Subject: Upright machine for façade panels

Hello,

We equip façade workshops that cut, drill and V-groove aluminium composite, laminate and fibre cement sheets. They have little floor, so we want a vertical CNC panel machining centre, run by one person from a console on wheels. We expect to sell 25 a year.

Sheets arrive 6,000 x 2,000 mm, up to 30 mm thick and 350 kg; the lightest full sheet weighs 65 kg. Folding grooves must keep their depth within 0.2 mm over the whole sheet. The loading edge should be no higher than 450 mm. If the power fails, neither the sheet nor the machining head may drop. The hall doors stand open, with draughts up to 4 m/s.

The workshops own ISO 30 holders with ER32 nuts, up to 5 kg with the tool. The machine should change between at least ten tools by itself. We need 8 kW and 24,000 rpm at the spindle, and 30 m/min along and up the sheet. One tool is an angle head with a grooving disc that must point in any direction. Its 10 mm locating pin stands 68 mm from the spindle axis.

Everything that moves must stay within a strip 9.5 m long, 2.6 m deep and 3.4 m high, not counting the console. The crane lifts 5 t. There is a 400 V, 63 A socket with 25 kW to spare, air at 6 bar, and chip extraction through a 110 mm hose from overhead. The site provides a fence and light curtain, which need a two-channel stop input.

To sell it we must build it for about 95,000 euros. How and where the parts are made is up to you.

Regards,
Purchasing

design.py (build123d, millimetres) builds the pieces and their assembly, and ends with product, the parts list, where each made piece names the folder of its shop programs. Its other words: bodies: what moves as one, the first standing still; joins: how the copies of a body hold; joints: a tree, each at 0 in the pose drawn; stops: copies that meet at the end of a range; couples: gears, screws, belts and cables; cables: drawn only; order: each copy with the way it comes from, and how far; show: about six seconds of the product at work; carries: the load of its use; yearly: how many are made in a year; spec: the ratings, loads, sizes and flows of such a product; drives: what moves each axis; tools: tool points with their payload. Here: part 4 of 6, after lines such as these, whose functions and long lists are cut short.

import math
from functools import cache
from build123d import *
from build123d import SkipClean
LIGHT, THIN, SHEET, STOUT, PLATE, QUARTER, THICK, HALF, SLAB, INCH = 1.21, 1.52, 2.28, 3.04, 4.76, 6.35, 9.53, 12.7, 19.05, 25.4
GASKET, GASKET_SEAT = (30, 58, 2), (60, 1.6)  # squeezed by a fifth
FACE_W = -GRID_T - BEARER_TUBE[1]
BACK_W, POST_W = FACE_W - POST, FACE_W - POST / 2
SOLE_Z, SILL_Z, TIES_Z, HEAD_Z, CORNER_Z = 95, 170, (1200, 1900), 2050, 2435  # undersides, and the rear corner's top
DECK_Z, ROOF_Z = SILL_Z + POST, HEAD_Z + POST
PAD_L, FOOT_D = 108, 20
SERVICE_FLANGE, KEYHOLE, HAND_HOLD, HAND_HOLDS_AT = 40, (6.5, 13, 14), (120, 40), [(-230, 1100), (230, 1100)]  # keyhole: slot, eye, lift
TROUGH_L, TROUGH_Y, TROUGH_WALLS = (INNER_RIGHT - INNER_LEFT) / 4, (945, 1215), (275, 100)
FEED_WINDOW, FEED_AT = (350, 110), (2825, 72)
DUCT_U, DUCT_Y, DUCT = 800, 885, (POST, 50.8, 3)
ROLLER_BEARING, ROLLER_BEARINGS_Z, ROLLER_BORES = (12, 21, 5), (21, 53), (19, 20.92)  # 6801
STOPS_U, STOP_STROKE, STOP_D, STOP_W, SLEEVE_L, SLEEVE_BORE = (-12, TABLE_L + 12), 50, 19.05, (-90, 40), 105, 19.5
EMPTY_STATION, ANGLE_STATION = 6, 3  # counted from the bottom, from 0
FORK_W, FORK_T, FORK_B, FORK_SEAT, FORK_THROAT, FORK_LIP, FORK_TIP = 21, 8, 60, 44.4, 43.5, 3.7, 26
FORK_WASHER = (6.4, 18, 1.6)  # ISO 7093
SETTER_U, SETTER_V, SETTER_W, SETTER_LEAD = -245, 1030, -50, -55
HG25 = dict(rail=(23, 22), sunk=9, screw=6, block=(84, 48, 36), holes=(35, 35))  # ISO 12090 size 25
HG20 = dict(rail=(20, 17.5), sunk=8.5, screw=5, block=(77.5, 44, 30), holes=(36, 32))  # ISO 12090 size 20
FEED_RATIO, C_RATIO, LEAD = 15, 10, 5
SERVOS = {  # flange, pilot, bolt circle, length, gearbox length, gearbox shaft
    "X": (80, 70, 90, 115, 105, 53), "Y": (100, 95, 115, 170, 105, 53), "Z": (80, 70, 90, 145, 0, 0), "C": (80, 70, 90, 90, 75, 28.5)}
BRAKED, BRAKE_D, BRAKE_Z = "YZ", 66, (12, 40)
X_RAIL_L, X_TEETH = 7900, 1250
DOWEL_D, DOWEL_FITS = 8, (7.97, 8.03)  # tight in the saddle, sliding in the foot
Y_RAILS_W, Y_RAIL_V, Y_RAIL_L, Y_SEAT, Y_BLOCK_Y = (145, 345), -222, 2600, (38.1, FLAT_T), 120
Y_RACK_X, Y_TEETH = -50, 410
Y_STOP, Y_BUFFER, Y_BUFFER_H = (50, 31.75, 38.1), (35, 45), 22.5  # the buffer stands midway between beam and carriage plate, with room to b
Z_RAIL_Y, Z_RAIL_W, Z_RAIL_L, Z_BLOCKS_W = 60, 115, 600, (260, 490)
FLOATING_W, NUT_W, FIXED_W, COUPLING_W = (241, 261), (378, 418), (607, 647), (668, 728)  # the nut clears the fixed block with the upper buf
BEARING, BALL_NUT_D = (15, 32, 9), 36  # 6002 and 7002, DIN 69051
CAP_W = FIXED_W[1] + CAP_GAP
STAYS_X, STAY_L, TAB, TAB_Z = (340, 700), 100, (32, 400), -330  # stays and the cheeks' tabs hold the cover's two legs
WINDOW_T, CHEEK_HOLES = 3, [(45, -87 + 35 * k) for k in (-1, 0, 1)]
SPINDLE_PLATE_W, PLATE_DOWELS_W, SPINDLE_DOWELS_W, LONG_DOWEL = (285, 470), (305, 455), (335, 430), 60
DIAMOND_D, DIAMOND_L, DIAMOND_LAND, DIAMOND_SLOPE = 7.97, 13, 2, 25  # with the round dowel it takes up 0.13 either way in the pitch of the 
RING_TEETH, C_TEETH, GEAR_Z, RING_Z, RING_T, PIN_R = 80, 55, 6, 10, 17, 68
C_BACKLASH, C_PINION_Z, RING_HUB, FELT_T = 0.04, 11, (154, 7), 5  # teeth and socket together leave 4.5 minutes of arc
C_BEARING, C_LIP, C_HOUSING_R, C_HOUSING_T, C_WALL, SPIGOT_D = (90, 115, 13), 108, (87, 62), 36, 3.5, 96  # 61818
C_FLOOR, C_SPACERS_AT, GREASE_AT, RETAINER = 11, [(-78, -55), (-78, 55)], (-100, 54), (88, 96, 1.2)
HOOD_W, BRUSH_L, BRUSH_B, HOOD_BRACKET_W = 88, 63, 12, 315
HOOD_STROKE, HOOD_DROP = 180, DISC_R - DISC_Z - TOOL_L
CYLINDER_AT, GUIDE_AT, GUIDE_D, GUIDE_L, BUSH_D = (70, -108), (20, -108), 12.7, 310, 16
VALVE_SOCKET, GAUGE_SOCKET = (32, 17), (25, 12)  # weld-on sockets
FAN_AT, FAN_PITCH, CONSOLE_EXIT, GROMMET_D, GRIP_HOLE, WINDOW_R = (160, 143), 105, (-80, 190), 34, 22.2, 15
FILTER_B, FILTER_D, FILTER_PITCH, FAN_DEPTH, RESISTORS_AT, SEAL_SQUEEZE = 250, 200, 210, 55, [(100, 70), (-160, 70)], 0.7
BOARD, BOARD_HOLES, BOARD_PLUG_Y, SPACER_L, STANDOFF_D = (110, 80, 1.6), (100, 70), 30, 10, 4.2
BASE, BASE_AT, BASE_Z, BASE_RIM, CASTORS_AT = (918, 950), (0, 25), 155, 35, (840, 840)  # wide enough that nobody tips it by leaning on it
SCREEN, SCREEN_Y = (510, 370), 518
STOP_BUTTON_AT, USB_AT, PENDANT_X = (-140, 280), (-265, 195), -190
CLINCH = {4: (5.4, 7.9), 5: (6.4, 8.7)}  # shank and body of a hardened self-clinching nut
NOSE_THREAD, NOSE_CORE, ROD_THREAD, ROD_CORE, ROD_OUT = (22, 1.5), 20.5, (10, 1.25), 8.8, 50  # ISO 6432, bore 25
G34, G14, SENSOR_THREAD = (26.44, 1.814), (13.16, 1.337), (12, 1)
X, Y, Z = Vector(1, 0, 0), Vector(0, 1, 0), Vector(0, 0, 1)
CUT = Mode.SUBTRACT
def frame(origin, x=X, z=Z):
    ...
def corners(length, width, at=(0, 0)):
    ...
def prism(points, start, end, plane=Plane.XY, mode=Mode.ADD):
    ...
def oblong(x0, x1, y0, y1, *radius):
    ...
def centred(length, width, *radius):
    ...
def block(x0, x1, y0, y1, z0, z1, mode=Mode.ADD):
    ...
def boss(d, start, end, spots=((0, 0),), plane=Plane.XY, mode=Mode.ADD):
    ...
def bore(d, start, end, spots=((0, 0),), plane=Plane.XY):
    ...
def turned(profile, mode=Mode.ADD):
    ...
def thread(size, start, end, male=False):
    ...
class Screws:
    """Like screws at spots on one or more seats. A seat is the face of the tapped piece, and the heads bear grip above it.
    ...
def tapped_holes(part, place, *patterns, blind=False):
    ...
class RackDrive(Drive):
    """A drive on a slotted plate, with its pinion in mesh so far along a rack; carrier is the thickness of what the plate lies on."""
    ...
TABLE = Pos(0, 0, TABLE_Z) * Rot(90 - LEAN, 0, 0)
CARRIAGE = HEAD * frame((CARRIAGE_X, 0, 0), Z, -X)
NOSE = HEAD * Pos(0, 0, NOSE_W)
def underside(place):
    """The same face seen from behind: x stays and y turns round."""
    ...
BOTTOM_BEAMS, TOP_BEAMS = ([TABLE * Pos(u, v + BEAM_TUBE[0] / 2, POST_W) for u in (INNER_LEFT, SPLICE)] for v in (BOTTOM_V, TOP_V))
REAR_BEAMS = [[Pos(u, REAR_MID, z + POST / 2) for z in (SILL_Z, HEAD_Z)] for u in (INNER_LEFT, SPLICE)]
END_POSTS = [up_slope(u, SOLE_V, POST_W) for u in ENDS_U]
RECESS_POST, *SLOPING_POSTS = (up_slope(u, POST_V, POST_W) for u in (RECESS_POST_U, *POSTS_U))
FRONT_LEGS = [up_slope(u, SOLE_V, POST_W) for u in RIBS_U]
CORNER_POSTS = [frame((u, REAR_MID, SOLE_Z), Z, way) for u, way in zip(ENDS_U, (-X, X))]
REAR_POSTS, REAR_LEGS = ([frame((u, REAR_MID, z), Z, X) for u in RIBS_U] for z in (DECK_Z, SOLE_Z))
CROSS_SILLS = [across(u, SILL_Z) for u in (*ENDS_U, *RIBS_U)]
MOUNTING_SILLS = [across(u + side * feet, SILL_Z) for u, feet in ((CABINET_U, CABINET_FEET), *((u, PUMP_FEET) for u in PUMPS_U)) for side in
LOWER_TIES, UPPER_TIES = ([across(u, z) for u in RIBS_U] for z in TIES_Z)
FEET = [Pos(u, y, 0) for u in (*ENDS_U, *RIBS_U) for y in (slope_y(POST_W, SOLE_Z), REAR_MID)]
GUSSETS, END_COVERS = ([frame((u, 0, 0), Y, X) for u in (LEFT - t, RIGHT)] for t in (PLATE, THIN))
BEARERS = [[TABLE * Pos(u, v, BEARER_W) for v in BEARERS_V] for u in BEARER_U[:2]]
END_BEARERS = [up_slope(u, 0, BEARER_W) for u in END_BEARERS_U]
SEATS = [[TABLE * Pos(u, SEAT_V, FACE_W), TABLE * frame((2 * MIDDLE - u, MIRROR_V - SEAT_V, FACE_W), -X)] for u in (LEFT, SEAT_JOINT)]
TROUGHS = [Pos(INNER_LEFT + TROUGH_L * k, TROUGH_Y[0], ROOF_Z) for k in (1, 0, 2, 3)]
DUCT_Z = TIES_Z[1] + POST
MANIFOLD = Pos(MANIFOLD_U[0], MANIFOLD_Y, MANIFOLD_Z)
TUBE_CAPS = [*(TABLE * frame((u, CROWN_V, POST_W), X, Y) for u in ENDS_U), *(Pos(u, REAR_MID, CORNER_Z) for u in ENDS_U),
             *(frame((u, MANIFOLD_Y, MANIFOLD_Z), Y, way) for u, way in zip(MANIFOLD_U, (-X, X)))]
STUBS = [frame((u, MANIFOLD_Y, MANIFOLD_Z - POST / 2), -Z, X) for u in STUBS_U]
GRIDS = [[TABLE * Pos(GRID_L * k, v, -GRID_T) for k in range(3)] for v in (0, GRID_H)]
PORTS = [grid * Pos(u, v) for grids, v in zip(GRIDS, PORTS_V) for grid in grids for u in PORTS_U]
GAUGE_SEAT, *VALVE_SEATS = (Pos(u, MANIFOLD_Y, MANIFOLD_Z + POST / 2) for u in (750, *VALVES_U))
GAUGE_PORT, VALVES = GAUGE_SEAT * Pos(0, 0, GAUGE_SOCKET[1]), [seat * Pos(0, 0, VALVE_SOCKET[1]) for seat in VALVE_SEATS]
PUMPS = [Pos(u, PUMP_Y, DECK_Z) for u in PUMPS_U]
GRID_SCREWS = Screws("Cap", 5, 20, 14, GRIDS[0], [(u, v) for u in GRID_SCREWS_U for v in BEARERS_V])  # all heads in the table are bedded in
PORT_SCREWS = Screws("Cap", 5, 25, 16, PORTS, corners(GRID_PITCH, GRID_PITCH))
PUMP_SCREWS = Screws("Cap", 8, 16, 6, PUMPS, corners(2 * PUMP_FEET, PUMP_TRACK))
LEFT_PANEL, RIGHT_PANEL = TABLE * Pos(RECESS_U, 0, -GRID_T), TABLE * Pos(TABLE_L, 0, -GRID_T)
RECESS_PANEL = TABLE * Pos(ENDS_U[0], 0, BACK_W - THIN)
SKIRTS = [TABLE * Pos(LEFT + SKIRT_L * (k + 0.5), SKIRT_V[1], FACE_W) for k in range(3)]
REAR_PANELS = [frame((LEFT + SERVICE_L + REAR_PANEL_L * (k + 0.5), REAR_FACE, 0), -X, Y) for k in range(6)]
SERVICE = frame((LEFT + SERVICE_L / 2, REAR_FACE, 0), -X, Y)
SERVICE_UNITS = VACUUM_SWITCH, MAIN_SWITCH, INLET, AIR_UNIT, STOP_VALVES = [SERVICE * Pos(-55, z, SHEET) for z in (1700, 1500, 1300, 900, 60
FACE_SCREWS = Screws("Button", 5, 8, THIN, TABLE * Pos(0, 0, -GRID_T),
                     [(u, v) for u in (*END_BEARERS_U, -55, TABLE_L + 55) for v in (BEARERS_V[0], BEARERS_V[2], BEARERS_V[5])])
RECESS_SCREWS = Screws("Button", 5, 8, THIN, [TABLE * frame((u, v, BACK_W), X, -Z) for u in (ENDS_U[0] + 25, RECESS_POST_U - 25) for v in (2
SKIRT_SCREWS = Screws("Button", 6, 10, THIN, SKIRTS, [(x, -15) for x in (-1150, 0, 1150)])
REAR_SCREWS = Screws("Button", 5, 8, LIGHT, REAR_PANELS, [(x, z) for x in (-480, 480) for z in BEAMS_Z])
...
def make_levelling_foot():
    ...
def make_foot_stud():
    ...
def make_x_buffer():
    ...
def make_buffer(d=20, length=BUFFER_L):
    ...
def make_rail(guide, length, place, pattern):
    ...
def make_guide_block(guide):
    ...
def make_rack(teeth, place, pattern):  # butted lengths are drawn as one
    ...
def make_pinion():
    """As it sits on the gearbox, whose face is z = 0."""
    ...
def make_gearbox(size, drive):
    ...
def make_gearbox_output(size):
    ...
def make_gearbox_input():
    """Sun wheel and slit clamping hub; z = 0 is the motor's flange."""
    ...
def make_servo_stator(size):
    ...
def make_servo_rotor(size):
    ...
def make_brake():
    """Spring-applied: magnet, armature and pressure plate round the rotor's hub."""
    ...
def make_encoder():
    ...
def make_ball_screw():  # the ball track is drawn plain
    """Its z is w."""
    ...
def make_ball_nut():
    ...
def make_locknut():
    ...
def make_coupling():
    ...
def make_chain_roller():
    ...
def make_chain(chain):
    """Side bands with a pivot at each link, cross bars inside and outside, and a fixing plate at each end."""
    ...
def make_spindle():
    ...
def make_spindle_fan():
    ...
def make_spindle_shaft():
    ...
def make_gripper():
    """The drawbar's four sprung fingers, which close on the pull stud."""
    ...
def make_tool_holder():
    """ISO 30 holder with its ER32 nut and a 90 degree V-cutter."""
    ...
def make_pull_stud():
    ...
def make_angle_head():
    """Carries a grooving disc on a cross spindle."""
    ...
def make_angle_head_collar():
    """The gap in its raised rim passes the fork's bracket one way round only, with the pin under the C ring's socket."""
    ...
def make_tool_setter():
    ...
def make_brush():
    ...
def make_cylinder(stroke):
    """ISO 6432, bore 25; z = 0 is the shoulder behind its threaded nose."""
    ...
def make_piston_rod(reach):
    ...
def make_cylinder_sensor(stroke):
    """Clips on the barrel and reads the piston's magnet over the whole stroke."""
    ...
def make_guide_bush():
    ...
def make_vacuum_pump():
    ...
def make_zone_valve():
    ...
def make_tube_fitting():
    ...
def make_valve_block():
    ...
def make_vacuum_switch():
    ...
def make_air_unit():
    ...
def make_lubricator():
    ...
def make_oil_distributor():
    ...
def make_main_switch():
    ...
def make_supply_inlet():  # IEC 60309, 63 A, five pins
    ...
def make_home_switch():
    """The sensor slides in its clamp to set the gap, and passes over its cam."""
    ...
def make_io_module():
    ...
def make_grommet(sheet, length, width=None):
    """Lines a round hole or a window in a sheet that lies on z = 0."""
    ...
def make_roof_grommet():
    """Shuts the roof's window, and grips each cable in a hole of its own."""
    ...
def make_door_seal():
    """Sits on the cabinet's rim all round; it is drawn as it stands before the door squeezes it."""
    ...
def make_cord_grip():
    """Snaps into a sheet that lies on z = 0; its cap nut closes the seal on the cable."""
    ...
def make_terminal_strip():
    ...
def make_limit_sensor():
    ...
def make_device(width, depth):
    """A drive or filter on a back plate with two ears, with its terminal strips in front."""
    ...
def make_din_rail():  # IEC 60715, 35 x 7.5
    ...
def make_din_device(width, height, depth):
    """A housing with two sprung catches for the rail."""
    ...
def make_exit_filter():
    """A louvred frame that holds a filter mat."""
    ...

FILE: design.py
def make_cabinet_fan():
    with BuildPart() as part:
        add(make_exit_filter())
        turned(oblong(FILTER_D / 2 - 5, FILTER_D / 2 - 2, -FAN_DEPTH, 0))
        boss(70, -FAN_DEPTH, -5)
        with Locations((0, 0, 2 - FAN_DEPTH)), PolarLocations(65, 8):
            Box(62, 5, 4)
    return part.part


# ================================================================ Bought: console
WHEEL_D, TRAIL = 90, 25
AXLE_Z = WHEEL_D / 2 + STOUT - BASE_Z


def make_castor_fork():
    with BuildPart() as part:
        boss(64, -48, 0)
        prism([(-32, -48), (34, -48), (TRAIL + 16, AXLE_Z - 12, 8), (TRAIL - 14, AXLE_Z - 12, 8)], -22, 22, Plane.YZ)
        block(-18, 18, -60, 80, -200, -54, CUT)
        boss(10, -25, 25, [(TRAIL, AXLE_Z)], Plane.YZ)
        block(-14, 14, -62, -28, -54, -49)  # brake pedal
        bore(10, -22, 0)
    return part.part


def make_castor_wheel():
    with BuildPart() as part:
        boss(WHEEL_D, -17, 17, [(TRAIL, AXLE_Z)], Plane.YZ)
        fillet(part.edges().filter_by(GeomType.CIRCLE), 7)
        bore(10.1, -17, 17, [(TRAIL, AXLE_Z)], Plane.YZ)
    return part.part


def make_panel_pc():
    with BuildPart() as part:
        prism(centred(*SCREEN, 6), 0, 14)
        prism(centred(SCREEN[0] - 43, SCREEN[1] - 43, 3), -60, 0)
        prism(centred(SCREEN[0] - 80, SCREEN[1] - 72), 10, 14, mode=CUT)
        tapped_holes(part, PANEL_PC, SCREEN_SCREWS, blind=True)
    return part.part


def make_screen_glass():
    with BuildPart() as part:
        prism(centred(SCREEN[0] - 84, SCREEN[1] - 76), 10, 13)
    return part.part


BUTTON_STEM = [(0, -18), (11, -18), (11, 0)]


def make_push_button():
    return make_round([*BUTTON_STEM, (14.5, 0), (14.5, 8), (11.5, 10), (11.5, 12), (0, 12)])


def make_stop_button():
    return make_round([*BUTTON_STEM, (24, 0), (24, 3), (14, 5), (14, 26), (22, 28), (22, 38), (15, 44), (0, 45)])


def make_usb_socket():
    return make_round([*BUTTON_STEM, (20, 0), (20, 10), (17, 13), (0, 13)])


def make_key_switch():
    with BuildPart() as part:
        turned([*BUTTON_STEM, (19, 0), (19, 10), (12, 14), (0, 14)])
        block(-11, 11, -1.5, 1.5, 14, 38)
    return part.part


def make_contact_block():
    with BuildPart() as part:
        prism(centred(30, 40, 3), -45, 0)
        bore(22, -20, 0)
    return part.part


def make_keyboard():
    with BuildPart() as part:
        prism(centred(440, 150, 8), 0, 20)
        with Locations((0, 0, 22)), GridLocations(0, 23, 1, 6):
            Box(420, 19, 6)
    return part.part


def make_mouse():
    with BuildPart() as part:
        prism(centred(64, 115, 30), 0, 36)
        fillet(part.edges().group_by(Axis.Z)[-1], 24)
    return part.part


def make_pendant():
    side = [(38, -175, 12), (38, -60, 30), (52, -25, 20), (52, 55, 22)]
    with BuildPart() as part:
        prism(side + [(-x, y, r) for x, y, r in side[::-1]], 0, 45)
        fillet(part.edges().group_by(Axis.Z)[-1], 6)
        boss(62, 45, 60, [(0, 12)])  # handwheel
        boss(18, 45, 57, corners(36, 36, (0, -68)))
        boss(16, 170, 200, [(0, 22)], Plane.XZ)
    return part.part


def make_pendant_stop():
    return make_round([(0, 0), (19, 0), (19, 3), (10, 4), (10, 12), (15, 13), (15, 20), (0, 23)])


# ================================================================ Assembly
def each(places, piece):
    return [place * piece for place in places]


FEED_DRIVES = [*X_DRIVES, Y_DRIVE]
STOP_REACH = STOP_W[0] + 15 - FACE_W + SLEEVE_L
HOOD_REACH = HOOD_BRACKET_W + SLAB - HOOD_W + HOOD_DROP + 8

if __name__ == "__main__":
    encoder, gearbox_input, pull_stud, button = make_encoder(), make_gearbox_input(), make_pull_stud(), make_push_button()
    inner_ring, outer_ring = make_ring(BEARING[0], 20.4, BEARING[2]), make_outer_ring(20.5, 27, *BEARING[1:])
    assembly = Compound(children=[
        BOTTOM_BEAMS[0] * make_long_bottom_beam(),  # Long bottom beam-1
        BOTTOM_BEAMS[1] * make_short_bottom_beam(),  # Short bottom beam-1
        TOP_BEAMS[0] * make_long_top_beam(),  # Long top beam-1
        TOP_BEAMS[1] * make_short_top_beam(),  # Short top beam-1
        *each(REAR_BEAMS[0], make_long_rear_beam()),  # Long rear beam
        *each(REAR_BEAMS[1], make_short_rear_beam()),  # Short rear beam
        END_POSTS[0] * make_left_end_post(),  # Left end post-1
        END_POSTS[1] * make_right_end_post(),  # Right end post-1
        RECESS_POST * make_recess_post(),  # Recess post-1
        *each(SLOPING_POSTS, make_sloping_post()),  # Sloping post
        *each(FRONT_LEGS, make_front_leg()),  # Front leg
        *each(CORNER_POSTS, make_corner_post()),  # Corner post
        *each(REAR_POSTS, make_rear_post()),  # Rear post
        *each(REAR_LEGS, make_rear_leg()),  # Rear leg
        *each(CROSS_SILLS, make_cross_sill()),  # Cross sill
        *each(MOUNTING_SILLS, make_mounting_sill()),  # Mounting sill
        *each(LOWER_TIES, make_lower_tie()),  # Lower tie
        *each(UPPER_TIES, make_upper_tie()),  # Upper tie
        *each(BEARERS[0], make_long_bearer()),  # Long bearer
        *each(BEARERS[1], make_short_bearer()),  # Short bearer
        *each(END_BEARERS, make_end_bearer()),  # End bearer
        *each(SEATS[0], make_long_rail_seat()),  # Long rail seat
        *each(SEATS[1], make_short_rail_seat()),  # Short rail seat
        *each([foot * Pos(0, 0, SOLE_Z - INCH) for foot in FEET], make_foot_pad()),  # Foot pad
        *each(HOME_CAMS, make_home_cam()),  # Home cam
        *each(TUBE_CAPS, make_tube_cap()),  # Tube cap
        *each(GUSSETS, make_end_gusset()),  # End gusset
        MANIFOLD * make_manifold(),  # Manifold-1
        *each(STUBS, make_inlet_stub()),  # Inlet stub
        *each(VALVE_SEATS, make_ring(G34[0], *VALVE_SOCKET)),  # Valve socket
        GAUGE_SEAT * make_ring(G14[0], *GAUGE_SOCKET),  # Gauge socket-1
        Pos(DUCT_U, DUCT_Y, DUCT_Z) * make_cable_duct(),  # Cable duct-1
        TROUGHS[0] * make_feed_trough(),  # Feed trough-1
        *each(TROUGHS[1:], make_chain_trough()),  # Chain trough
        *each(CHAIN_POSTS, make_chain_roller_post()),  # Chain roller post
        *each(CHAIN_ROLLERS, make_chain_roller()),  # Chain roller
        *each(STOP_CYLINDERS, make_stop_sleeve()),  # Stop sleeve
        SETTER * make_setter_bracket(),  # Setter bracket-1
        *each(FEET, make_levelling_foot()),  # Levelling foot
        *each(FEET, make_foot_stud()),  # Foot stud
        *each([foot * Pos(0, 0, SOLE_Z - INCH - 10) for foot in FEET], make_nut(FOOT_D, 30, 10)),  # Foot locknut

        *each(GRIDS[0], make_lower_grid_plate()),  # Lower grid plate
        *each(GRIDS[1], make_upper_grid_plate()),  # Upper grid plate
        *each(map(underside, PORTS), make_port_nipple()),  # Port nipple
        *each([port * Pos(0, 0, -GASKET_SEAT[1]) for port in PORTS], make_ring(*GASKET)),  # Port gasket
        *each(PUMPS, make_vacuum_pump()),  # Vacuum pump
        *each(VALVES, make_zone_valve()),  # Zone valve
        GAUGE_PORT * make_tube_fitting(),  # Tube fitting-1
        VACUUM_SWITCH * make_vacuum_switch(),  # Vacuum switch-1

        LEFT_PANEL * make_left_face_panel(),  # Left face panel-1
        RIGHT_PANEL * make_right_face_panel(),  # Right face panel-1
        RECESS_PANEL * make_recess_panel(),  # Recess panel-1
        *each(SKIRTS, make_skirt()),  # Skirt
        *each(END_COVERS, make_end_cover()),  # End cover
        *each(REAR_PANELS, make_rear_panel()),  # Rear panel
        *each(HAND_HOLDS, make_grommet(LIGHT, *HAND_HOLD)),  # Hand hold grommet
        GUSSETS[0] * make_rating_plate(),  # Rating plate-1
        SERVICE * make_service_panel(),  # Service panel-1
        MAIN_SWITCH * make_main_switch(),  # Main switch-1
        INLET * make_supply_inlet(),  # Supply inlet-1
        AIR_UNIT * make_air_unit(),  # Air regulator-1
        *each([STOP_VALVES, HEAD_VALVES], make_valve_block()),  # Valve block

        *each(BRIDGES, make_support_bridge()),  # Support bridge
        *each(ROLLER_BRIDGES, make_roller_bridge()),  # Roller bridge
        LONG_BRIDGE * make_long_bridge(),  # Long bridge-1
        LONG_BRIDGE * make_bridge_prop(),  # Bridge prop-1
        *each(ROLLERS, make_roller_axle()),  # Roller axle
        *each(SUPPORT_ROLLERS, make_support_roller()),  # Support roller
        *each(MIDDLE_ROLLERS, make_support_roller()),  # Middle roller
        *each([roller * Pos(0, 0, z) for roller in ROLLERS for z in ROLLER_BEARINGS_Z], make_roller_bearing()),  # Roller bearing
        *each(STOP_CYLINDERS, make_cylinder(STOP_STROKE)),  # Stop cylinder
        *each(STOP_CYLINDERS, make_piston_rod(STOP_REACH)),  # Stop piston
        *each(STOP_CYLINDERS, make_cylinder_sensor(STOP_STROKE)),  # Stop sensor
        *each([stop * Pos(0, 0, STOP_W[0]) for stop in STOPS], make_stop_pin()),  # Stop pin
        TOOL_BAR * make_tool_bar(),  # Tool bar-1
        *each(FORKS, make_fork_bracket()),  # Fork bracket
        *each(FORKS, make_tool_fork()),  # Tool fork
        *each([seat * Pos(0, 0, FORK_T) for seat in FORK_SCREWS.seats], make_ring(*FORK_WASHER)),  # Fork washer
        *each(HOLDERS, make_tool_holder()),  # Tool holder
        *each(HOLDERS, pull_stud),  # Pull stud
        STATIONS[ANGLE_STATION] * make_angle_head(),  # Angle head-1
        STATIONS[ANGLE_STATION] * make_angle_head_collar(),  # Angle head collar-1
        STATIONS[ANGLE_STATION] * pull_stud,  # Angle head stud-1
        SETTER * make_tool_setter(),  # Tool setter-1

        *each(X_RAILS, make_rail(HG25, X_RAIL_L, X_RAILS[0], X_RAIL_SCREWS)),  # X rail
        *each(X_BLOCKS, make_guide_block(HG25)),  # X block
        *each(X_RACKS, make_rack(X_TEETH, X_RACKS[0], X_RACK_SCREWS)),  # X rack
        *each(END_STOPS, make_end_stop()),  # End stop
        *each(X_BUFFERS, make_x_buffer()),  # X buffer
        *each(SADDLES, make_saddle()),  # Saddle
        *each(PINION_GUARDS, make_pinion_guard()),  # Pinion guard
        *each(DOWELS + FIXED_DOWELS + PLATE_DOWELS, make_dowel()),  # Dowel
        *each(HOME_SWITCHES, make_home_switch()),  # Home switch
        *each([d.plate for d in FEED_DRIVES], make_drive_plate()),  # Drive plate
        *each([d.output for d in FEED_DRIVES], make_pinion()),  # Pinion
        *each([d.key for d in FEED_DRIVES], make_key("X")),  # Key
        *each([d.place for d in X_DRIVES], make_gearbox("X", X_DRIVES[0])),  # X gearbox
        *each([d.output for d in X_DRIVES], make_gearbox_output("X")),  # X gearbox output
        *each([d.motor for d in X_DRIVES], gearbox_input),  # X gearbox input
        *each([d.motor for d in X_DRIVES], make_servo_stator("X")),  # X motor
        *each([d.motor for d in X_DRIVES], make_servo_rotor("X")),  # X rotor
        *each([d.motor * Pos(0, 0, SERVOS["X"][3]) for d in X_DRIVES], encoder),  # X encoder
        ARM * make_chain_arm(),  # Chain arm-1
        X_CHAIN.place * make_chain(X_CHAIN),  # X chain-1

        BEAM * make_gantry_beam(),  # Gantry beam-1
        BEAM_CAPS[0] * make_lower_beam_cap(),  # Lower beam cap-1
        BEAM_CAPS[1] * make_upper_beam_cap(),  # Upper beam cap-1
        *each(PEDESTALS, make_pedestal()),  # Pedestal
        *each(GANTRY_FEET, make_gantry_foot()),  # Gantry foot
        *each(WEDGES, make_wedge()),  # Wedge
        *each(Y_SEATS, make_y_rail_seat()),  # Y rail seat
        *each(CAMS, make_switch_cam()),  # Switch cam
        *each(Y_RAILS, make_rail(HG25, Y_RAIL_L, Y_RAILS[0], Y_RAIL_SCREWS)),  # Y rail
        *each(Y_BLOCKS, make_guide_block(HG25)),  # Y block
        Y_RACK * make_rack(Y_TEETH, Y_RACK, Y_RACK_SCREWS),  # Y rack-1
        *each(Y_STOPS, make_y_stop()),  # Y stop
        *each(Y_BUFFERS, make_buffer(*Y_BUFFER)),  # Y buffer
        *each(BUFFERS, make_buffer()),  # Buffer
        TRAY * make_chain_tray(),  # Chain tray-1
        TRAY * make_drive_guard(),  # Drive guard-1
        LUBRICATOR * make_lubricator(),  # Lubricator-1
        Y_CHAIN.place * make_chain(Y_CHAIN),  # Y chain-1

        CARRIAGE * make_carriage_plate(),  # Carriage plate-1
        SHELF * make_drive_shelf(),  # Drive shelf-1
        SHELF_GUSSET * make_shelf_gusset(),  # Shelf gusset-1
        STRIKER * make_y_striker(),  # Y striker-1
        CHAIN_BRACKET * make_y_chain_bracket(),  # Y chain bracket-1
        Y_DRIVE.place * make_gearbox("Y", Y_DRIVE),  # Y gearbox-1
        Y_DRIVE.output * make_gearbox_output("Y"),  # Y gearbox output-1
        Y_DRIVE.motor * gearbox_input,  # Y gearbox input-1
        Y_DRIVE.motor * make_servo_stator("Y"),  # Y motor-1
        Y_DRIVE.motor * make_servo_rotor("Y"),  # Y rotor-1
        Y_DRIVE.motor * make_brake(),  # Y brake-1
        Y_DRIVE.motor * Pos(0, 0, SERVOS["Y"][3]) * encoder,  # Y encoder-1
        *each(SENSORS, make_limit_sensor()),  # Limit sensor
        *each(SENSOR_NUTS, make_nut(SENSOR_THREAD[0], 18, 6)),  # Jam nut
        HEAD_IO * make_io_module(),  # Head IO module-1
        *each([OILER, Z_OILER], make_oil_distributor()),  # Oil distributor
        *each(STAYS, make_spacer(6, STAY_L)),  # Cover stay
        BOARD_SEATS[2] * make_board_cover(),  # Board cover-1
        *each(STANDOFFS, make_cover_standoff()),  # Cover standoff
        HEAD_COVER * make_left_cheek(),  # Left cheek-1
        HEAD_COVER * make_right_cheek(),  # Right cheek-1
        HEAD_COVER * make_head_cover(),  # Head cover-1
        HEAD_COVER * Pos(0, 0, -THIN - WINDOW_T) * make_head_window(),  # Head window-1

        *each(Z_RAILS, make_rail(HG20, Z_RAIL_L, Z_RAILS[0], Z_RAIL_SCREWS)),  # Z rail
        *each(Z_BLOCKS, make_guide_block(HG20)),  # Z block
        *each(RISERS, make_block_riser()),  # Block riser
        Z_PLATE * make_z_plate(),  # Z plate-1
        NUT_HOUSING * make_nut_housing(),  # Nut housing-1
        on_screw(0) * make_ball_screw(),  # Ball screw-1
        on_screw(NUT_W[1]) * make_ball_nut(),  # Ball nut-1
        FLOATING_BLOCK * make_floating_block(),  # Floating block-1
        on_screw(FLOATING_BEARING_W) * inner_ring,  # Floating inner ring-1
        on_screw(FLOATING_BEARING_W) * outer_ring,  # Floating outer ring-1
        FIXED_BLOCK * make_fixed_block(),  # Fixed block-1
        *each(THRUST_BEARINGS, inner_ring),  # Thrust inner ring
        *each(THRUST_BEARINGS, outer_ring),  # Thrust outer ring

        on_screw(CAP_W) * make_bearing_cap(),  # Bearing cap-1
        on_screw(CAP_W) * make_locknut(),  # Screw locknut-1
        on_screw(COUPLING_W[0]) * make_coupling(),  # Coupling-1
        MOTOR_BRACKET * make_motor_bracket(),  # Motor bracket-1
        Z_MOTOR * make_servo_stator("Z"),  # Z motor-1
        Z_MOTOR * make_servo_rotor("Z"),  # Z rotor-1
        Z_MOTOR * make_brake(),  # Z brake-1
        Z_MOTOR * Pos(0, 0, SERVOS["Z"][3]) * encoder,  # Z encoder-1
        Z_FACE * make_z_chain_arm(),  # Z chain arm-1
        Z_CHAIN.place * make_chain(Z_CHAIN),  # Z chain-1

        MOUNT * make_spindle_mount(),  # Spindle mount-1
        Z_FACE * make_spindle_plate(),  # Spindle plate-1
        SPINDLE_DOWELS[0] * make_dowel(LONG_DOWEL),  # Spindle dowel-1
        SPINDLE_DOWELS[1] * make_diamond_pin(),  # Diamond pin-1
        NOSE * make_spindle(),  # Spindle-1
        SPINDLE_FAN * make_spindle_fan(),  # Spindle fan-1
        NOSE * make_spindle_shaft(),  # Spindle shaft-1
        NOSE * make_gripper(),  # Drawbar gripper-1
        C_HOUSING * make_c_housing(),  # C housing-1
        RING_BEARING * make_ring(C_BEARING[0], 98, C_BEARING[2]),  # C inner ring-1
        RING_BEARING * make_outer_ring(98.1, C_LIP, *C_BEARING[1:]),  # C outer ring-1
        RING_BEARING * Pos(0, 0, -RETAINER[2]) * make_retaining_ring(),  # Retaining ring-1
        underside(RING_BEARING * Pos(0, 0, RING_T)) * make_c_ring_gear(),  # C ring gear-1
        *each(C_SPACERS, make_spacer(4, C_HOUSING_T - C_FLOOR)),  # Cover spacer
        C_COVER * make_c_gear_cover(),  # C gear cover-1
        underside(C_COVER) * make_ring(RING_HUB[0] - 0.6, 2 * (C_HOUSING_R[0] - C_WALL), FELT_T),  # C seal-1
        underside(C_HOUSING * Pos(*GREASE_AT)) * make_grease_nipple(),  # Grease nipple-1
        C_DRIVE.key * make_key("C"),  # C key-1
        C_PINION * make_c_pinion(),  # C pinion-1
        underside(C_PINION) * make_end_washer(),  # End washer-1
        C_DRIVE.place * make_gearbox("C", C_DRIVE),  # C gearbox-1
        C_DRIVE.output * make_gearbox_output("C"),  # C gearbox output-1
        C_DRIVE.motor * gearbox_input,  # C gearbox input-1
        C_DRIVE.motor * make_servo_stator("C"),  # C motor-1
        C_DRIVE.motor * make_servo_rotor("C"),  # C rotor-1
        C_DRIVE.motor * Pos(0, 0, SERVOS["C"][3]) * encoder,  # C encoder-1
        *each(HOOD_BRACKETS, make_hood_bracket()),  # Hood bracket
        *each([bracket * Pos(*GUIDE_AT) for bracket in HOOD_BRACKETS], make_guide_bush()),  # Guide bush
        *each(HOOD_CYLINDERS, make_cylinder(HOOD_STROKE)),  # Hood cylinder
        *each([cylinder * Pos(0, 0, -HOOD_DROP) for cylinder in HOOD_CYLINDERS], make_piston_rod(HOOD_REACH)),  # Hood piston
        HOOD_CYLINDERS[0] * make_cylinder_sensor(HOOD_STROKE),  # Hood sensor-1
        *each(ROD_NUTS, make_nut(10, 16, 5)),  # Rod nut
        *each(GUIDE_RODS, make_guide_rod()),  # Guide rod
        HOOD_PLATE * make_hood_plate(),  # Hood plate-1
        HOOD_PLATE * make_brush(),  # Brush-1
        DUST_DUCT * make_dust_duct(),  # Dust duct-1
        DUST_DUCT * make_hood_collar(),  # Hood collar-1

        CASE * make_cabinet_shell(),  # Cabinet shell-1
        *each(CASE_SIDES, make_cabinet_side()),  # Cabinet side
        CHASSIS * make_chassis_plate(),  # Chassis plate-1
        TIE_BAR * make_tie_bar(),  # Tie bar-1
        CASE_DOOR * make_cabinet_door(),  # Cabinet door-1
        *each(SERVO_DRIVES, make_device(65, 170)),  # Servo drive
        INVERTER * make_device(180, 190),  # Spindle inverter-1
        LINE_FILTER * make_device(80, 110),  # Line filter-1
        *each(RESISTORS, make_device(60, 50)),  # Braking resistor
        DIN_RAIL * make_din_rail(),  # DIN rail-1
        CONTROLLER * make_din_device(200, 120, 90),  # Controller-1
        SUPPLY * make_din_device(80, 125, 125),  # Power supply-1
        SAFETY_RELAY * make_din_device(45, 100, 115),  # Safety relay-1
        MONITOR * make_din_device(22.5, 100, 115),  # Standstill monitor-1
        *each(CONTACTORS, make_din_device(45, 85, 95)),  # Contactor
        *each(BREAKERS, make_din_device(54, 85, 75)),  # Breaker
        TERMINALS * make_din_device(100, 60, 55),  # Terminal block-1
        FAN * make_cabinet_fan(),  # Cabinet fan-1
        EXIT_FILTER * make_exit_filter(),  # Exit filter-1
        CASE_DOOR * make_door_seal(),  # Door seal-1
        *each(BOARDS, make_valve_board()),  # Valve board
        *each(SPACERS, make_spacer(3, SPACER_L)),  # Board spacer
        *each(BOARD_STANDOFFS, make_ring(3, STANDOFF_D, SPACER_L)),  # Board standoff
        *each([CASE_STRIP, CONSOLE_STRIP], make_terminal_strip()),  # Terminal strip
        *each(EARTHED.values(), make_earth_stud()),  # Earth stud
        ROOF * make_roof_grommet(),  # Roof grommet-1
        frame((FEED_AT[0], TROUGH_Y[0], ROOF_Z + FEED_AT[1]), X, Y) * make_grommet(SHEET, *FEED_WINDOW),  # Trough grommet-1
        *each(CORD_GRIPS, make_cord_grip()),  # Cord grip
        TABLE * Pos(SETTER_U + SETTER_LEAD, SETTER_V, BACK_W - THIN) * make_grommet(THIN, GROMMET_D / 2),  # Setter grommet-1
        *each(map(underside, POST_FEET), make_grommet(STOUT, GROMMET_D)),  # Console grommet

        CONSOLE_BASE * make_console_base(),  # Console base-1
        *each(BASE_RIBS, make_base_rib()),  # Base rib
        *each(CASTORS, make_castor_fork()),  # Castor fork
        *each(CASTORS, make_castor_wheel()),  # Castor wheel
        *each(STANDS, make_console_post()),  # Console post
        CONSOLE_FLOOR * make_console_floor(),  # Console floor-1
        CONSOLE_BOX * make_console_box(),  # Console box-1
        DESK * make_console_desk(),  # Console desk-1
        *each(SHELF_RIBS, make_shelf_rib()),  # Shelf rib
        CONSOLE_DOOR * make_console_door(),  # Console door-1
        PANEL_PC * make_panel_pc(),  # Panel PC-1
        PANEL_PC * make_screen_glass(),  # Screen glass-1
        FASCIA * Pos(*STOP_BUTTON_AT) * make_stop_button(),  # Stop button-1
        FASCIA * Pos(*USB_AT) * make_usb_socket(),  # USB socket-1
        KEY_SWITCH * make_key_switch(),  # Key switch-1
        *each(BUTTONS["White"], button),  # White button
        *each(BUTTONS["Yellow"], button),  # Yellow button
        *each(BUTTONS["Black"], button),  # Black button
        *each(BUTTONS["Blue"], button),  # Blue button
        *each(BUTTONS["Green"], button),  # Green button
        *each(CONTACT_BLOCKS, make_contact_block()),  # Contact block
        KEYBOARD * make_keyboard(),  # Keyboard-1
        MOUSE * make_mouse(),  # Mouse-1
        PENDANT * make_pendant(),  # Pendant-1
        PENDANT * Pos(0, -135, 45) * make_pendant_stop(),  # Pendant stop button-1

        *each(Screws.clinch_nuts[4], make_clinch_nut(4)),  # Clinch nut M4
        *each(Screws.clinch_nuts[5], make_clinch_nut(5)),  # Clinch nut M5
        *screws("Button", 4, 8),  # Button screw M4x8
        *screws("Button", 5, 8),  # Button screw M5x8
        *screws("Button", 5, 10),  # Button screw M5x10
        *screws("Button", 5, 12),  # Button screw M5x12
        *screws("Button", 6, 10),  # Button screw M6x10
        *screws("Button", 6, 12),  # Button screw M6x12
        *screws("Button", 6, 16),  # Button screw M6x16
        *screws("Button", 6, 50),  # Button screw M6x50
        *screws("Button", 8, 10),  # Button screw M8x10
        *screws("Button", 10, 20),  # Button screw M10x20
        *screws("Cap", 3, 6),  # Cap screw M3x6
        *screws("Cap", 4, 12),  # Cap screw M4x12
        *screws("Cap", 4, 20),  # Cap screw M4x20
        *screws("Cap", 4, 30),  # Cap screw M4x30
        *screws("Cap", 4, 40),  # Cap screw M4x40
        *screws("Cap", 5, 16),  # Cap screw M5x16
        *screws("Cap", 5, 20),  # Cap screw M5x20
        *screws("Cap", 5, 25),  # Cap screw M5x25
        *screws("Cap", 5, 45),  # Cap screw M5x45
        *screws("Cap", 6, 12),  # Cap screw M6x12
        *screws("Cap", 6, 16),  # Cap screw M6x16
        *screws("Cap", 6, 20),  # Cap screw M6x20
        *screws("Cap", 6, 25),  # Cap screw M6x25
        *screws("Cap", 6, 30),  # Cap screw M6x30
        *screws("Cap", 6, 45),  # Cap screw M6x45
        *screws("Cap", 6, 70),  # Cap screw M6x70
        *screws("Cap", 8, 12),  # Cap screw M8x12
        *screws("Cap", 8, 16),  # Cap screw M8x16
        *screws("Cap", 8, 20),  # Cap screw M8x20
        *screws("Cap", 8, 25),  # Cap screw M8x25
        *screws("Cap", 8, 30),  # Cap screw M8x30
        *screws("Cap", 8, 35),  # Cap screw M8x35
        *screws("Cap", 8, 40),  # Cap screw M8x40
        *screws("Cap", 8, 55),  # Cap screw M8x55
        *screws("Cap", 12, 30),  # Cap screw M12x30
        *screws("Shoulder", 5, 19),  # Shoulder screw M5x19
    ])


# ================================================================ Pieces
WHITE, GREY, BROWN, BLACK, ALUMINIUM = "#f0f1f3 paint", "#b9c4cf paint", "#85694f plastic", "#1b1b1d paint", "aluminium"
STEEL, SHEET_STEEL, ALLOY, TURNING_STEEL = "mild steel S235", "steel DC01", "aluminium 6061-T6", "free-cutting steel 11SMnPb30"
FRAME_WELDMENT = ["Long bottom beam", "Short bottom beam", "Long top beam", "Short top beam", "Long rear beam", "Short rear beam", "Left end post", "Right end post",
                  "Recess post", "Sloping post", "Front leg", "Corner post", "Rear post", "Rear leg", "Cross sill", "Mounting sill", "Lower tie", "Upper tie", "Long bearer",
                  "Short bearer", "End bearer", "Long rail seat", "Short rail seat", "Foot pad", "Tube cap", "End gusset", "Manifold", "Inlet stub", "Cable duct",
                  "Feed trough", "Chain trough", "Stop sleeve", "Setter bracket", "Home cam", "Chain roller post"]
WELDED_STEEL = [*FRAME_WELDMENT, "Tool bar", "Fork bracket", "Saddle", "Pinion guard", "Gantry beam", "Lower beam cap", "Upper beam cap", "Pedestal", "Gantry foot",
                "Wedge", "Y rail seat", "Switch cam", "Y chain bracket", "Left cheek", "Cover standoff", "Cabinet shell", "Cabinet side", "Chassis plate",
                "Tie bar", "Console base", "Base rib", "Console post", "Console floor", "Console box", "Console desk", "Shelf rib"]
WELDED = [*WELDED_STEEL, "Cabinet door", "Service panel"]


def made(material, finish, *names):
    return {name: {"folder": name.lower().replace(" ", "_"), "material": material, "finish": finish} for name in names}


def bought(name, finish="steel", material="steel", grams=None, threads=None):
    return {"bought": name, "finish": finish, "material": material, **({"grams": grams} if grams else {}), **({"threads": threads} if threads else {})}


def axial(size, start, end, male=False):
    return [thread(size, (0, 0, start), (0, 0, end), male)]


def guide_pieces(axis, guide, name):
    top = guide["block"][2]
    return {f"{axis} rail": bought(name),
            f"{axis} block": bought(name, threads=[thread(guide["screw"], (x, y, top), (x, y, top - 8)) for x, y in corners(*guide["holes"])])}


def servo_pieces(axis, name, grams):
    return {f"{axis} motor": bought(name, BLACK, ALLOY, 0.7 * grams - 450 * (axis in BRAKED)), f"{axis} rotor": bought(name, grams=0.25 * grams),
            f"{axis} encoder": bought(name, "#d2413f plastic", "PA6", 0.05 * grams), **({f"{axis} brake": bought(name, grams=450)} if axis in BRAKED else {})}


def gearbox_pieces(axis, drive, ratio):
    flange, *_, shaft = SERVOS[axis]
    overhung = " and on two taper roller bearings 32005" * isinstance(drive, RackDrive)  # they carry the rack's force on the overhung pinion
    name = f"planetary gearbox size 80, {ratio}:1, sealed, shaft ordered {shaft} long{overhung}, with clamping hub for a {flange} mm servo"
    return {f"{axis} gearbox": bought(name, ALUMINIUM, ALLOY, 1600, drive.face_screws.threads(drive.place) + drive.motor_screws.threads(drive.place)),
            f"{axis} gearbox output": bought(name, threads=axial(6, -shaft, 16 - shaft)), f"{axis} gearbox input": bought(name, threads=drive.hub_screw.threads(drive.motor))}


SPINDLE_NAME = "electrospindle motor 400 V 8 kW, 24000 rpm, ISO 30, ceramic bearings, drawbar with air release"
ANGLE_HEAD, HOLDER, FOOT = "ISO 30 angle head with grooving disc", "ISO 7388-1 size 30 ER32 tool holder with pull stud and V-cutter", "levelling foot M20, base 104"
BALL_SCREW, THRUST, C_RACE = "ball screw 20 x 5 with flanged nut", "angular contact ball bearing 7002", "thin section ball bearing 61818-2RS"
CASTOR, PC, HANDSET = "swivel castor 90 with brake", "panel PC 21 inch 24 V 60 W", "handwheel pendant with 100 N magnet back and two-channel stop button"
STOP_AIR, HOOD_AIR = (f"pneumatic cylinder ISO 6432, bore 25, stroke {stroke}, magnetic piston{rod}"
                      for stroke, rod in ((STOP_STROKE, ""), (HOOD_STROKE, f", rod extended by {round(HOOD_REACH - HOOD_STROKE - ROD_OUT)}")))
STEM_THREAD, DEVICE = axial((22, 1), 0, -18, True), "#c9cbcd plastic"
BUTTON_FINISHES = {"White": "#dfe2e6 plastic", "Yellow": "#d9b526 plastic", "Black": "black plastic", "Blue": "#2f72c4 plastic", "Green": "#3c8a5a plastic"}

PIECES = {
    **made(STEEL, WHITE, *WELDED_STEEL, "Support bridge", "Roller bridge", "Long bridge", "End stop", "Y stop", "Chain arm", "Z chain arm"),
    **made(SHEET_STEEL, WHITE, "End cover", "Rear panel", "Service panel", "Chain tray", "Drive guard", "Head cover", "Right cheek", "Cabinet door", "Console door"),
    **made(SHEET_STEEL, GREY, "Left face panel", "Right face panel", "Recess panel", "Skirt"),
    **made(STEEL, "zinc steel", "Drive plate", "Y striker", "Bearing cap", "End washer"),
    **made("phenolic laminate", BROWN, "Lower grid plate", "Upper grid plate"),
    **made(ALLOY, ALUMINIUM, "Port nipple", "Bridge prop", "Carriage plate", "Drive shelf", "Shelf gusset", "Z plate", "Block riser", "Spindle mount", "Floating block",
           "Fixed block", "Nut housing", "Motor bracket", "Hood bracket", "Spindle plate"),
    **made(ALLOY, BLACK, "C housing", "Hood plate"),
    **made(SHEET_STEEL, BLACK, "C gear cover"),
    **made(TURNING_STEEL, "zinc steel", "Roller axle", "Stop pin"),
    **made("acetal (POM)", "#f2f2ee plastic", "Support roller", "Tool fork"),
    "Middle roller": {"folder": "support_roller", "material": "acetal (POM)", "finish": "black plastic"},
    **made("steel C45", "blackened steel", "C ring gear", "C pinion"),
    **made("hardened shaft steel", "steel", "Guide rod"),
    **made("PA12", "black plastic", "Dust duct", "Hood collar", "Board cover"),
    **made("acrylic", "#1f3a5c plastic", "Head window"),
    **made("FR4", "#1e6b3a plastic", "Valve board"),

    **{f"{head} screw M{d}x{length}": {"bought": f"{'ISO4762' if head == 'Cap' else 'ISO7380'} M{d}x{length}", "finish": "zinc steel"} for head, d, length in Screws.every},
    "Foot locknut": {"bought": "ISO4035 M20"},
    "Shoulder screw M5x19": bought("shoulder screw ISO 7379, 6 x 10 with M5 thread", "zinc steel", threads=axial(5, -HANGERS.grip, -19, True)),
    "Roller bearing": {"bought": "BEARING 6801"},
    "Jam nut": {"bought": "ISO4035 M12x1"},
    **{f"Clinch nut M{d}": {"bought": f"CLINCH M{d}"} for d in CLINCH},
    "Board standoff": {"bought": "STANDOFF M3x10"},
    "Rod nut": {"bought": "ISO4035 M10x1.25"},
    "Fork washer": bought("large washer ISO 7093, 6.4 x 18", "zinc steel"),
    "Dowel": {"bought": "ISO2338 8x30"},
    "Spindle dowel": {"bought": f"ISO2338 8x{LONG_DOWEL}"},
    "Diamond pin": bought(f"hardened diamond locating pin, shank {DOWEL_D} x {LONG_DOWEL - DIAMOND_L}, head {DIAMOND_D} x {DIAMOND_L} with lands of {DIAMOND_LAND}"),
    "Cover stay": bought("hexagon spacer M6 x 100, male and female", "zinc steel", threads=axial(6, 0, -12, True) + axial(6, STAY_L, STAY_L - 13)),
    "Grease nipple": bought("grease nipple DIN 71412 A M6", "zinc steel", threads=axial(6, 0, -5.5, True)),
    "C seal": bought("oiled felt sealing ring 153.4 x 167 x 5", "#8b8678 plastic", "felt"),
    "Rating plate": bought("self-adhesive anodised rating plate 95 x 110", "#6d7075 paint", ALLOY),
    "Chain roller": bought("conveyor roller 60 x 198 on ball bearings, drop-in axle 12 x 220", "zinc steel", grams=900),
    "Key": bought("parallel key DIN 6885 B 6 x 6 x 28"),
    "C key": bought("parallel key DIN 6885 B 6 x 6 x 12"),
    "Retaining ring": {**bought("snap ring 88 x 96 x 1.2 for a 90 mm shaft", material="spring steel"), "flexible": True},
    "Earth stud": bought("weld-on earthing stud M6 x 16 on a 20 mm flange, with ring lugs, serrated washer and nut"),
    "Cover spacer": bought("hexagon spacer M4 x 25, male and female", "brass", "brass", threads=axial(4, 0, -8, True) + axial(4, 25, 16)),
    "Board spacer": bought("hexagon spacer M3 x 10, male and female", "brass", "brass", threads=axial(3, 0, -6, True) + axial(3, SPACER_L, SPACER_L - 7)),
    "Levelling foot": bought(FOOT, BLACK),
    "Foot stud": bought(FOOT, "zinc steel", threads=axial((FOOT_D, 2.5), 44, 112, True)),
    "X buffer": bought("conical rubber buffer 40 x 45 with M10 stud", "black rubber", "rubber", threads=axial(10, 0, -16, True)),
    "Y buffer": bought(f"polyurethane buffer {Y_BUFFER[0]} x {Y_BUFFER[1]} with M6 stud", "black rubber", "TPU", threads=axial(6, 0, -10, True)),
    "Buffer": bought("rubber buffer 20 x 22 with M6 stud", "black rubber", "rubber", threads=axial(6, 0, -10, True)),

    **guide_pieces("X", HG25, "linear guide size 25, rail 7900 with two preloaded ball blocks"),

    **guide_pieces("Y", HG25, "linear guide size 25, rail 2600 with two preloaded ball blocks"),
    **guide_pieces("Z", HG20, "linear guide size 20, rail 600 with two preloaded ball blocks"),
    "X rack": bought("hardened rack module 2, 24 x 24 x 7854"),
    "Y rack": bought("hardened rack module 2, 24 x 24 x 2576"),
    "Pinion": bought("hardened and ground pinion module 2, 24 teeth, bore 20 with keyway"),
    **servo_pieces("X", "AC servo motor 400 V 750 W, 2.4 N m, with absolute encoder", 2900),
    **servo_pieces("Y", "AC servo motor 400 V 1500 W, 4.8 N m, with 8 N m brake and absolute encoder", 6400),
    **servo_pieces("Z", "AC servo motor 400 V 750 W, 2.4 N m, with brake and absolute encoder", 3700),
    **servo_pieces("C", "AC servo motor 400 V 400 W, 1.3 N m, with absolute encoder", 2100),
    **gearbox_pieces("X", X_DRIVES[0], FEED_RATIO), **gearbox_pieces("Y", Y_DRIVE, FEED_RATIO), **gearbox_pieces("C", C_DRIVE, C_RATIO),
    "Ball screw": bought(BALL_SCREW, threads=axial((BEARING[0], 1), CAP_W - 2, CAP_W + 20, True)),
    "Ball nut": bought(BALL_SCREW),
    "Screw locknut": bought("precision locknut M15 x 1", threads=axial((BEARING[0], 1), 0, 18)),
    "Floating inner ring": {"bought": "BEARING 6002"},
    "Floating outer ring": {"bought": "BEARING 6002"},
    "Thrust inner ring": bought(THRUST),
    "Thrust outer ring": bought(THRUST),
    "C inner ring": bought(C_RACE, grams=120),
    "C outer ring": bought(C_RACE, grams=160),
    "Coupling": bought("bellows coupling 12 / 19 with two clamp hubs", ALUMINIUM, ALLOY),
    "X chain": bought("energy chain 190 x 45, radius 186, with tie combs", "black plastic", "PA6", 9500),
    "Y chain": bought("energy chain 135 x 45, radius 95, with tie combs", "black plastic", "PA6", 2900),
    "Z chain": bought("energy chain 76 x 30, radius 65, with tie combs", "black plastic", "PA6", 700),

    "Spindle": bought(SPINDLE_NAME, "#2b2d30 paint", ALLOY, 20000,
                      [t for pattern in (SPINDLE_SCREWS, C_HOUSING_SCREWS, HOOD_BRACKET_SCREWS, SPINDLE_FAN_SCREWS) for t in pattern.threads(NOSE)]),
    "Spindle fan": bought("guarded axial fan 120 x 38, 24 V 12 W", "#3b434d paint", ALLOY, 550),
    "Spindle shaft": bought(SPINDLE_NAME, grams=6500),
    "Drawbar gripper": {**bought(SPINDLE_NAME, material="spring steel"), "flexible": True},
    "Tool holder": bought(HOLDER),
    "Pull stud": bought(HOLDER, "blackened steel"),
    "Angle head": bought(ANGLE_HEAD, grams=2900),
    "Angle head collar": bought(ANGLE_HEAD, "#b02a3c paint", ALLOY),
    "Angle head stud": bought(ANGLE_HEAD, "blackened steel"),
    "Tool setter": bought("tool length sensor 24 V with cap", WHITE, ALLOY, 600),
    "Brush": bought("strip brush skirt, nylon bristles in a formed and tapped aluminium back", "black plastic", ALLOY, 750, BRUSH_SCREWS.threads(HOOD_PLATE)),
    "Guide bush": bought("flanged plain bush 12.7 x 16", "bronze", "phosphor bronze"),
    "Stop cylinder": bought(STOP_AIR, ALUMINIUM, ALLOY, 200, axial(NOSE_THREAD, 0, 19, True)),
    "Stop piston": bought(STOP_AIR, threads=axial(ROD_THREAD, STOP_REACH - 22, STOP_REACH, True)),
    "Hood cylinder": bought(HOOD_AIR, "#34373b paint", ALLOY, 330, axial(NOSE_THREAD, 0, 19, True)),
    "Hood piston": bought(HOOD_AIR, threads=axial(ROD_THREAD, HOOD_REACH - 22, HOOD_REACH, True)),
    **{f"{name} sensor": bought(f"clip-on magnetic position sensor 24 V for a stroke of {stroke}", "black plastic", "PA6", 60)
       for name, stroke in (("Stop", STOP_STROKE), ("Hood", HOOD_STROKE))},
    "Vacuum pump": bought("dry vacuum pump 250 m3/h, 400 V 5.5 kW, with inlet filter, check valve and rubber mounts", "#59626b paint", "cast iron", 210000),
    "Zone valve": bought("vacuum solenoid valve G3/4 with sealing ring, 24 V 1 W", "#59626b paint", ALLOY, 650, axial(G34, 0, -12, True)),
    "Valve socket": bought("weld-on half socket G3/4", WHITE, threads=axial(G34, VALVE_SOCKET[1], 0)),
    "Gauge socket": bought("weld-on boss G1/4", WHITE, threads=axial(G14, GAUGE_SOCKET[1], 0)),
    "Port gasket": bought("flat gasket 30 x 58 x 2", "black rubber", "rubber NBR"),
    "Vacuum switch": bought("vacuum sensor with display, 24 V", DEVICE, "PA6", 120),
    "Tube fitting": bought("push-in fitting G1/4 for 6 mm tube", "brass", "brass", threads=axial(G14, 0, -8, True)),
    "Valve block": bought("block of three solenoid air valves, one 5/3 with closed centre and two 5/2, 24 V 3 W", ALUMINIUM, ALLOY, 600),
    "Air regulator": bought("air filter regulator with shut-off valve, pressure sensor and coupling plug", DEVICE, ALLOY, 600),
    "Lubricator": bought("guide lubricator 24 V 5 W with three outlets, level sensor and junction box", "#7d8288 paint", ALLOY, 900),
    "Oil distributor": bought("five-way oil metering distributor with through port", "brass", "brass", 200),

    "Main switch": bought("lockable main switch 400 V 63 A", "#d9b526 plastic", "PC V0", 450),
    "Supply inlet": bought("appliance inlet IEC 60309, 400 V 63 A, five pins", "#c0281e plastic", "PA6", 600),
    "Home switch": bought("inductive sensor 24 V in a clamp block", "#b02a3c plastic", "PA6", 40),
    "Limit sensor": bought("inductive sensor M12, 24 V", "chrome", "brass", 35, axial(SENSOR_THREAD, 0, 50, True)),
    "Head IO module": bought("field bus I/O module 24 V, eight inputs and eight outputs", DEVICE, "PA6", 200),
    "Servo drive": bought("servo drive 400 V, 5 A rated, 15 A peak, with safe torque off, brake output, DC link terminals and braking chopper", DEVICE, "PC V0", 1900),
    "Spindle inverter": bought("inverter drive 400 V 24 A with safe torque off", DEVICE, "PC V0", 5500),
    "Line filter": bought("three-phase line filter 400 V 50 A", ALUMINIUM, ALLOY, 2000),
    "Braking resistor": bought("braking resistor 50 ohm 400 W in an aluminium case, IP65, with thermal cut-out", ALUMINIUM, ALLOY, 1200),
    "DIN rail": bought("DIN rail 35 x 7.5", "zinc steel"),
    "Controller": bought("CNC controller 24 V 20 W with field bus and I/O", DEVICE, "PC V0", 900),
    "Power supply": bought("power supply 400 V to 24 V 10 A", DEVICE, "PC V0", 1100),
    "Safety relay": bought("two-channel safety relay 24 V with delayed contacts", "#d9b526 plastic", "PC V0", 350),
    "Standstill monitor": bought("two-channel safety standstill relay 24 V, reads the motor voltage", "#d9b526 plastic", "PC V0", 200),
    "Contactor": bought("contactor 400 V 38 A, 24 V coil", DEVICE, "PC V0", 450),
    "Breaker": bought("three-pole circuit breaker 400 V with overload release", DEVICE, "PC V0", 380),
    "Terminal block": bought("terminal block 16 mm2 with earth terminals", DEVICE, "PC V0", 300),
    "Terminal strip": bought("covered terminal strip, 24 ways, with field bus coupler", DEVICE, "PC V0", 120),
    "Cord grip": bought("snap-in cord grip for a 22.2 mm hole and 8 to 12 mm cable", "black plastic", "PA6"),
    "Cabinet fan": bought("filter fan 250 x 250, IP54, 230 m3/h, 24 V 20 W", DEVICE, "PBT-GF30", 1100),
    "Exit filter": bought("exit filter 250 x 250 with mat, IP54", DEVICE, "PBT-GF30", 450),
    "Door seal": bought("push-on foam edge seal, 3790 long", "black rubber", "foam"),
    **{f"{where} grommet": bought(f"rubber grommet {size}", "black rubber", "rubber EPDM") for where, size in (
        ("Roof", "plate 940 x 60, IP54, pierced for each cable"), ("Hand hold", "strip, 295 long"), ("Trough", "strip, 895 long"), ("Setter", "17 x 1.5"), ("Console", "34 x 3"))},

    "Castor fork": bought(CASTOR, "zinc steel", grams=600, threads=axial(10, 0, -22)),
    "Castor wheel": bought(CASTOR, "#8b9098 plastic", "PA6", 220),
    "Panel PC": bought(PC, BLACK, ALLOY, 6500, SCREEN_SCREWS.threads(PANEL_PC)),
    "Screen glass": bought(PC, "#66786f plastic", "glass", 900),
    "Stop button": bought("emergency stop button 22 mm", "#d0301f plastic", "PA6", 50, STEM_THREAD),
    "USB socket": bought("panel USB socket 22 mm with cap", "black plastic", "PA6", 30, STEM_THREAD),
    "Key switch": bought("key selector head 22 mm", "black plastic", "PA6", 50, STEM_THREAD),
    **{f"{colour} button": bought(f"{colour.lower()} push button head 22 mm", finish, "PA6", 20, STEM_THREAD) for colour, finish in BUTTON_FINISHES.items()},
    "Contact block": bought("fixing collar 22 mm with contact block", "black plastic", "PA6", 30, axial((22, 1), 0, -20)),
    "Keyboard": bought("wireless keyboard", "#2e3236 plastic", "ABS", 550),
    "Mouse": bought("wireless mouse", "#2e3236 plastic", "ABS", 90),
    "Pendant": bought(HANDSET, "#2a2a2d plastic", "ABS", 550),
    "Pendant stop button": bought(HANDSET, "#d0301f plastic", "PA6", 30),
}
PIECES["Foot pad"]["threads"] = axial((FOOT_D, 2.5), 0, INCH)
PIECES["Stop sleeve"]["threads"] = axial(NOSE_THREAD, 0, 24)
PIECES["Stop pin"]["threads"] = axial(ROD_THREAD, 0, 18)
PIECES["Drive shelf"]["threads"] = [thread(SENSOR_THREAD, (*Y_SENSOR_AT, 0), (*Y_SENSOR_AT, SLAB))]
PIECES["Carriage plate"]["threads"] = [thread(SENSOR_THREAD, (*Z_SENSOR_AT, 0), (*Z_SENSOR_AT, SLAB))]


# ================================================================ Order of assembly
def way(place, local=Z):
    return (place * Pos(local)).position - place.position


U, V, W = X, way(TABLE, Y), way(TABLE)


def copies(name, count, first=1):
    return [f"{name}-{k}" for k in range(first, first + (count if isinstance(count, int) else len(count)))]


def put(names, side=None, travel=120):
    step = {"put": [names] if isinstance(names, str) else list(names)}
    return step if side is None else {**step, "from": [round(v, 6) for v in side], "travel": travel}


def bring(names, *moves):
    """A step whose way, from its place outward, has several moves."""
    return {**put(names), "path": [[round(v, 4) for v in move] for move in moves]}


def group(name, *steps):
    return {"group": name, "steps": list(steps)}


def along_axes(placed, travel):
    """The steps that put these copies in, each along its own z axis: one for each direction."""
    sides = {}
    for name, place in placed:
        sides.setdefault(tuple(round(v, 6) for v in way(place)), []).append(name)
    return [put(names, side, travel) for side, names in sides.items()]


def drive_in(*patterns, only=slice(None)):
    return [step for p in patterns for step in along_axes(list(zip(p.names, p.seats))[only], round(p.grip + p.reach + 15))]


PRESSED_IN = {
    "Feed trough-1": X_CHAIN.ends[0].nuts, "Chain tray-1": Y_CHAIN.ends[0].nuts, "Service panel-1": SERVICE_UNIT_SCREWS.nuts,
    "Left cheek-1": HEAD_SCREWS.nuts[:3] + TAB_SCREWS.nuts[:2], "Right cheek-1": HEAD_SCREWS.nuts[3:] + TAB_SCREWS.nuts[2:], "Cabinet shell-1": RESISTOR_SCREWS.nuts,
    "Chassis plate-1": DEVICE_SCREWS.nuts + DIN_SCREWS.nuts + CASE_STRIP_SCREWS.nuts + copies("Board standoff", BOARD_STANDOFFS),
    "Cabinet side-1": FAN_SCREWS.nuts[:4] + CASE_DOOR_SCREWS.nuts[:2], "Cabinet side-2": FAN_SCREWS.nuts[4:] + CASE_DOOR_SCREWS.nuts[2:],
    "Console box-1": CONSOLE_DOOR_SCREWS.nuts, "Console floor-1": CONSOLE_STRIP_SCREWS.nuts}
STUDS = {f"{piece}-1": [stud] for piece, stud in zip(EARTHED, copies("Earth stud", EARTHED))}
FITTINGS = {name: place for kind, places in (*((f"Clinch nut M{d}", nuts) for d, nuts in Screws.clinch_nuts.items()), ("Earth stud", EARTHED.values()),
                                             ("Board standoff", [underside(seat) for seat in BOARD_STANDOFFS])) for name, place in zip(copies(kind, places), places)}


def fittings(piece):
    """A piece with its clinch nuts and its earth stud."""
    return [put(piece), *along_axes([(name, FITTINGS[name]) for name in PRESSED_IN.get(piece, []) + STUDS.get(piece, [])], 20)]


def put_fitted(piece, side, travel=120):
    return [group(f"fitted {piece}", *fittings(piece)), put(f"@fitted {piece}", side, travel)]


def servo_parts(axis, k=1):
    return [f"{axis} {part}-{k}" for part in ("motor", "rotor", "encoder", "brake")[:3 + (axis in BRAKED)]]


def gearbox_parts(axis, k=1):
    return [f"{axis} gearbox{part}-{k}" for part in ("", " output", " input")]


def rack_drive_steps(axis, k, n):
    """Drive k of that axis, which is feed drive n of the machine."""
    drive, name = FEED_DRIVES[n - 1], f"feed drive {n}"
    return [group(name, put(gearbox_parts(axis, k)), put(f"Drive plate-{n}", -W), *drive_in(drive.face_screws), put(f"Key-{n}", way(drive.output, X), 60),
                  put(f"Pinion-{n}", -W), *drive_in(drive.end_screw)),
            put(f"@{name}", W), *drive_in(drive.plate_screws), put(servo_parts(axis, k), W), *drive_in(drive.motor_screws),
            bring(drive.hub_screw.names, 62 * way(drive.hub_screw.seats[0]), 400 * W)]


def grid_steps(k, plate):
    name = f"grid {k + 1}"
    return [group(name, put(plate), *(put(copies(piece, 2, 2 * k + 1), -W) for piece in ("Port gasket", "Port nipple")),
                  *drive_in(PORT_SCREWS, only=slice(8 * k, 8 * k + 8))), put(f"@{name}", W)]


def roller_steps(k):
    """Roller k with its bearings and axle, and onto its bridge."""
    return [group(f"roller {k}", put(ROLLER_NAMES[k - 1]), put(f"Roller bearing-{2 * k - 1}", -W), put(f"Roller bearing-{2 * k}", W), put(f"Roller axle-{k}", -W),
                  *drive_in(AXLE_SCREWS, only=slice(k - 1, k))), put(f"@roller {k}", W), *drive_in(ROLLER_SCREWS, only=slice(k - 1, k))]


def support_steps(bridge, *rollers):
    return [group(f"fitted {bridge}", put(bridge), *(step for k in rollers for step in roller_steps(k))), put(f"@fitted {bridge}", W)]


def rear_panel_steps(k):
    return [group(f"rear panel {k}", put(f"Rear panel-{k}"), put(copies("Hand hold grommet", 2, 2 * k - 1), Y)), bring(f"@rear panel {k}", KEYHOLE[2] * Z, 120 * Y)]


ROLLER_NAMES = copies("Support roller", SUPPORT_ROLLERS) + copies("Middle roller", MIDDLE_ROLLERS)
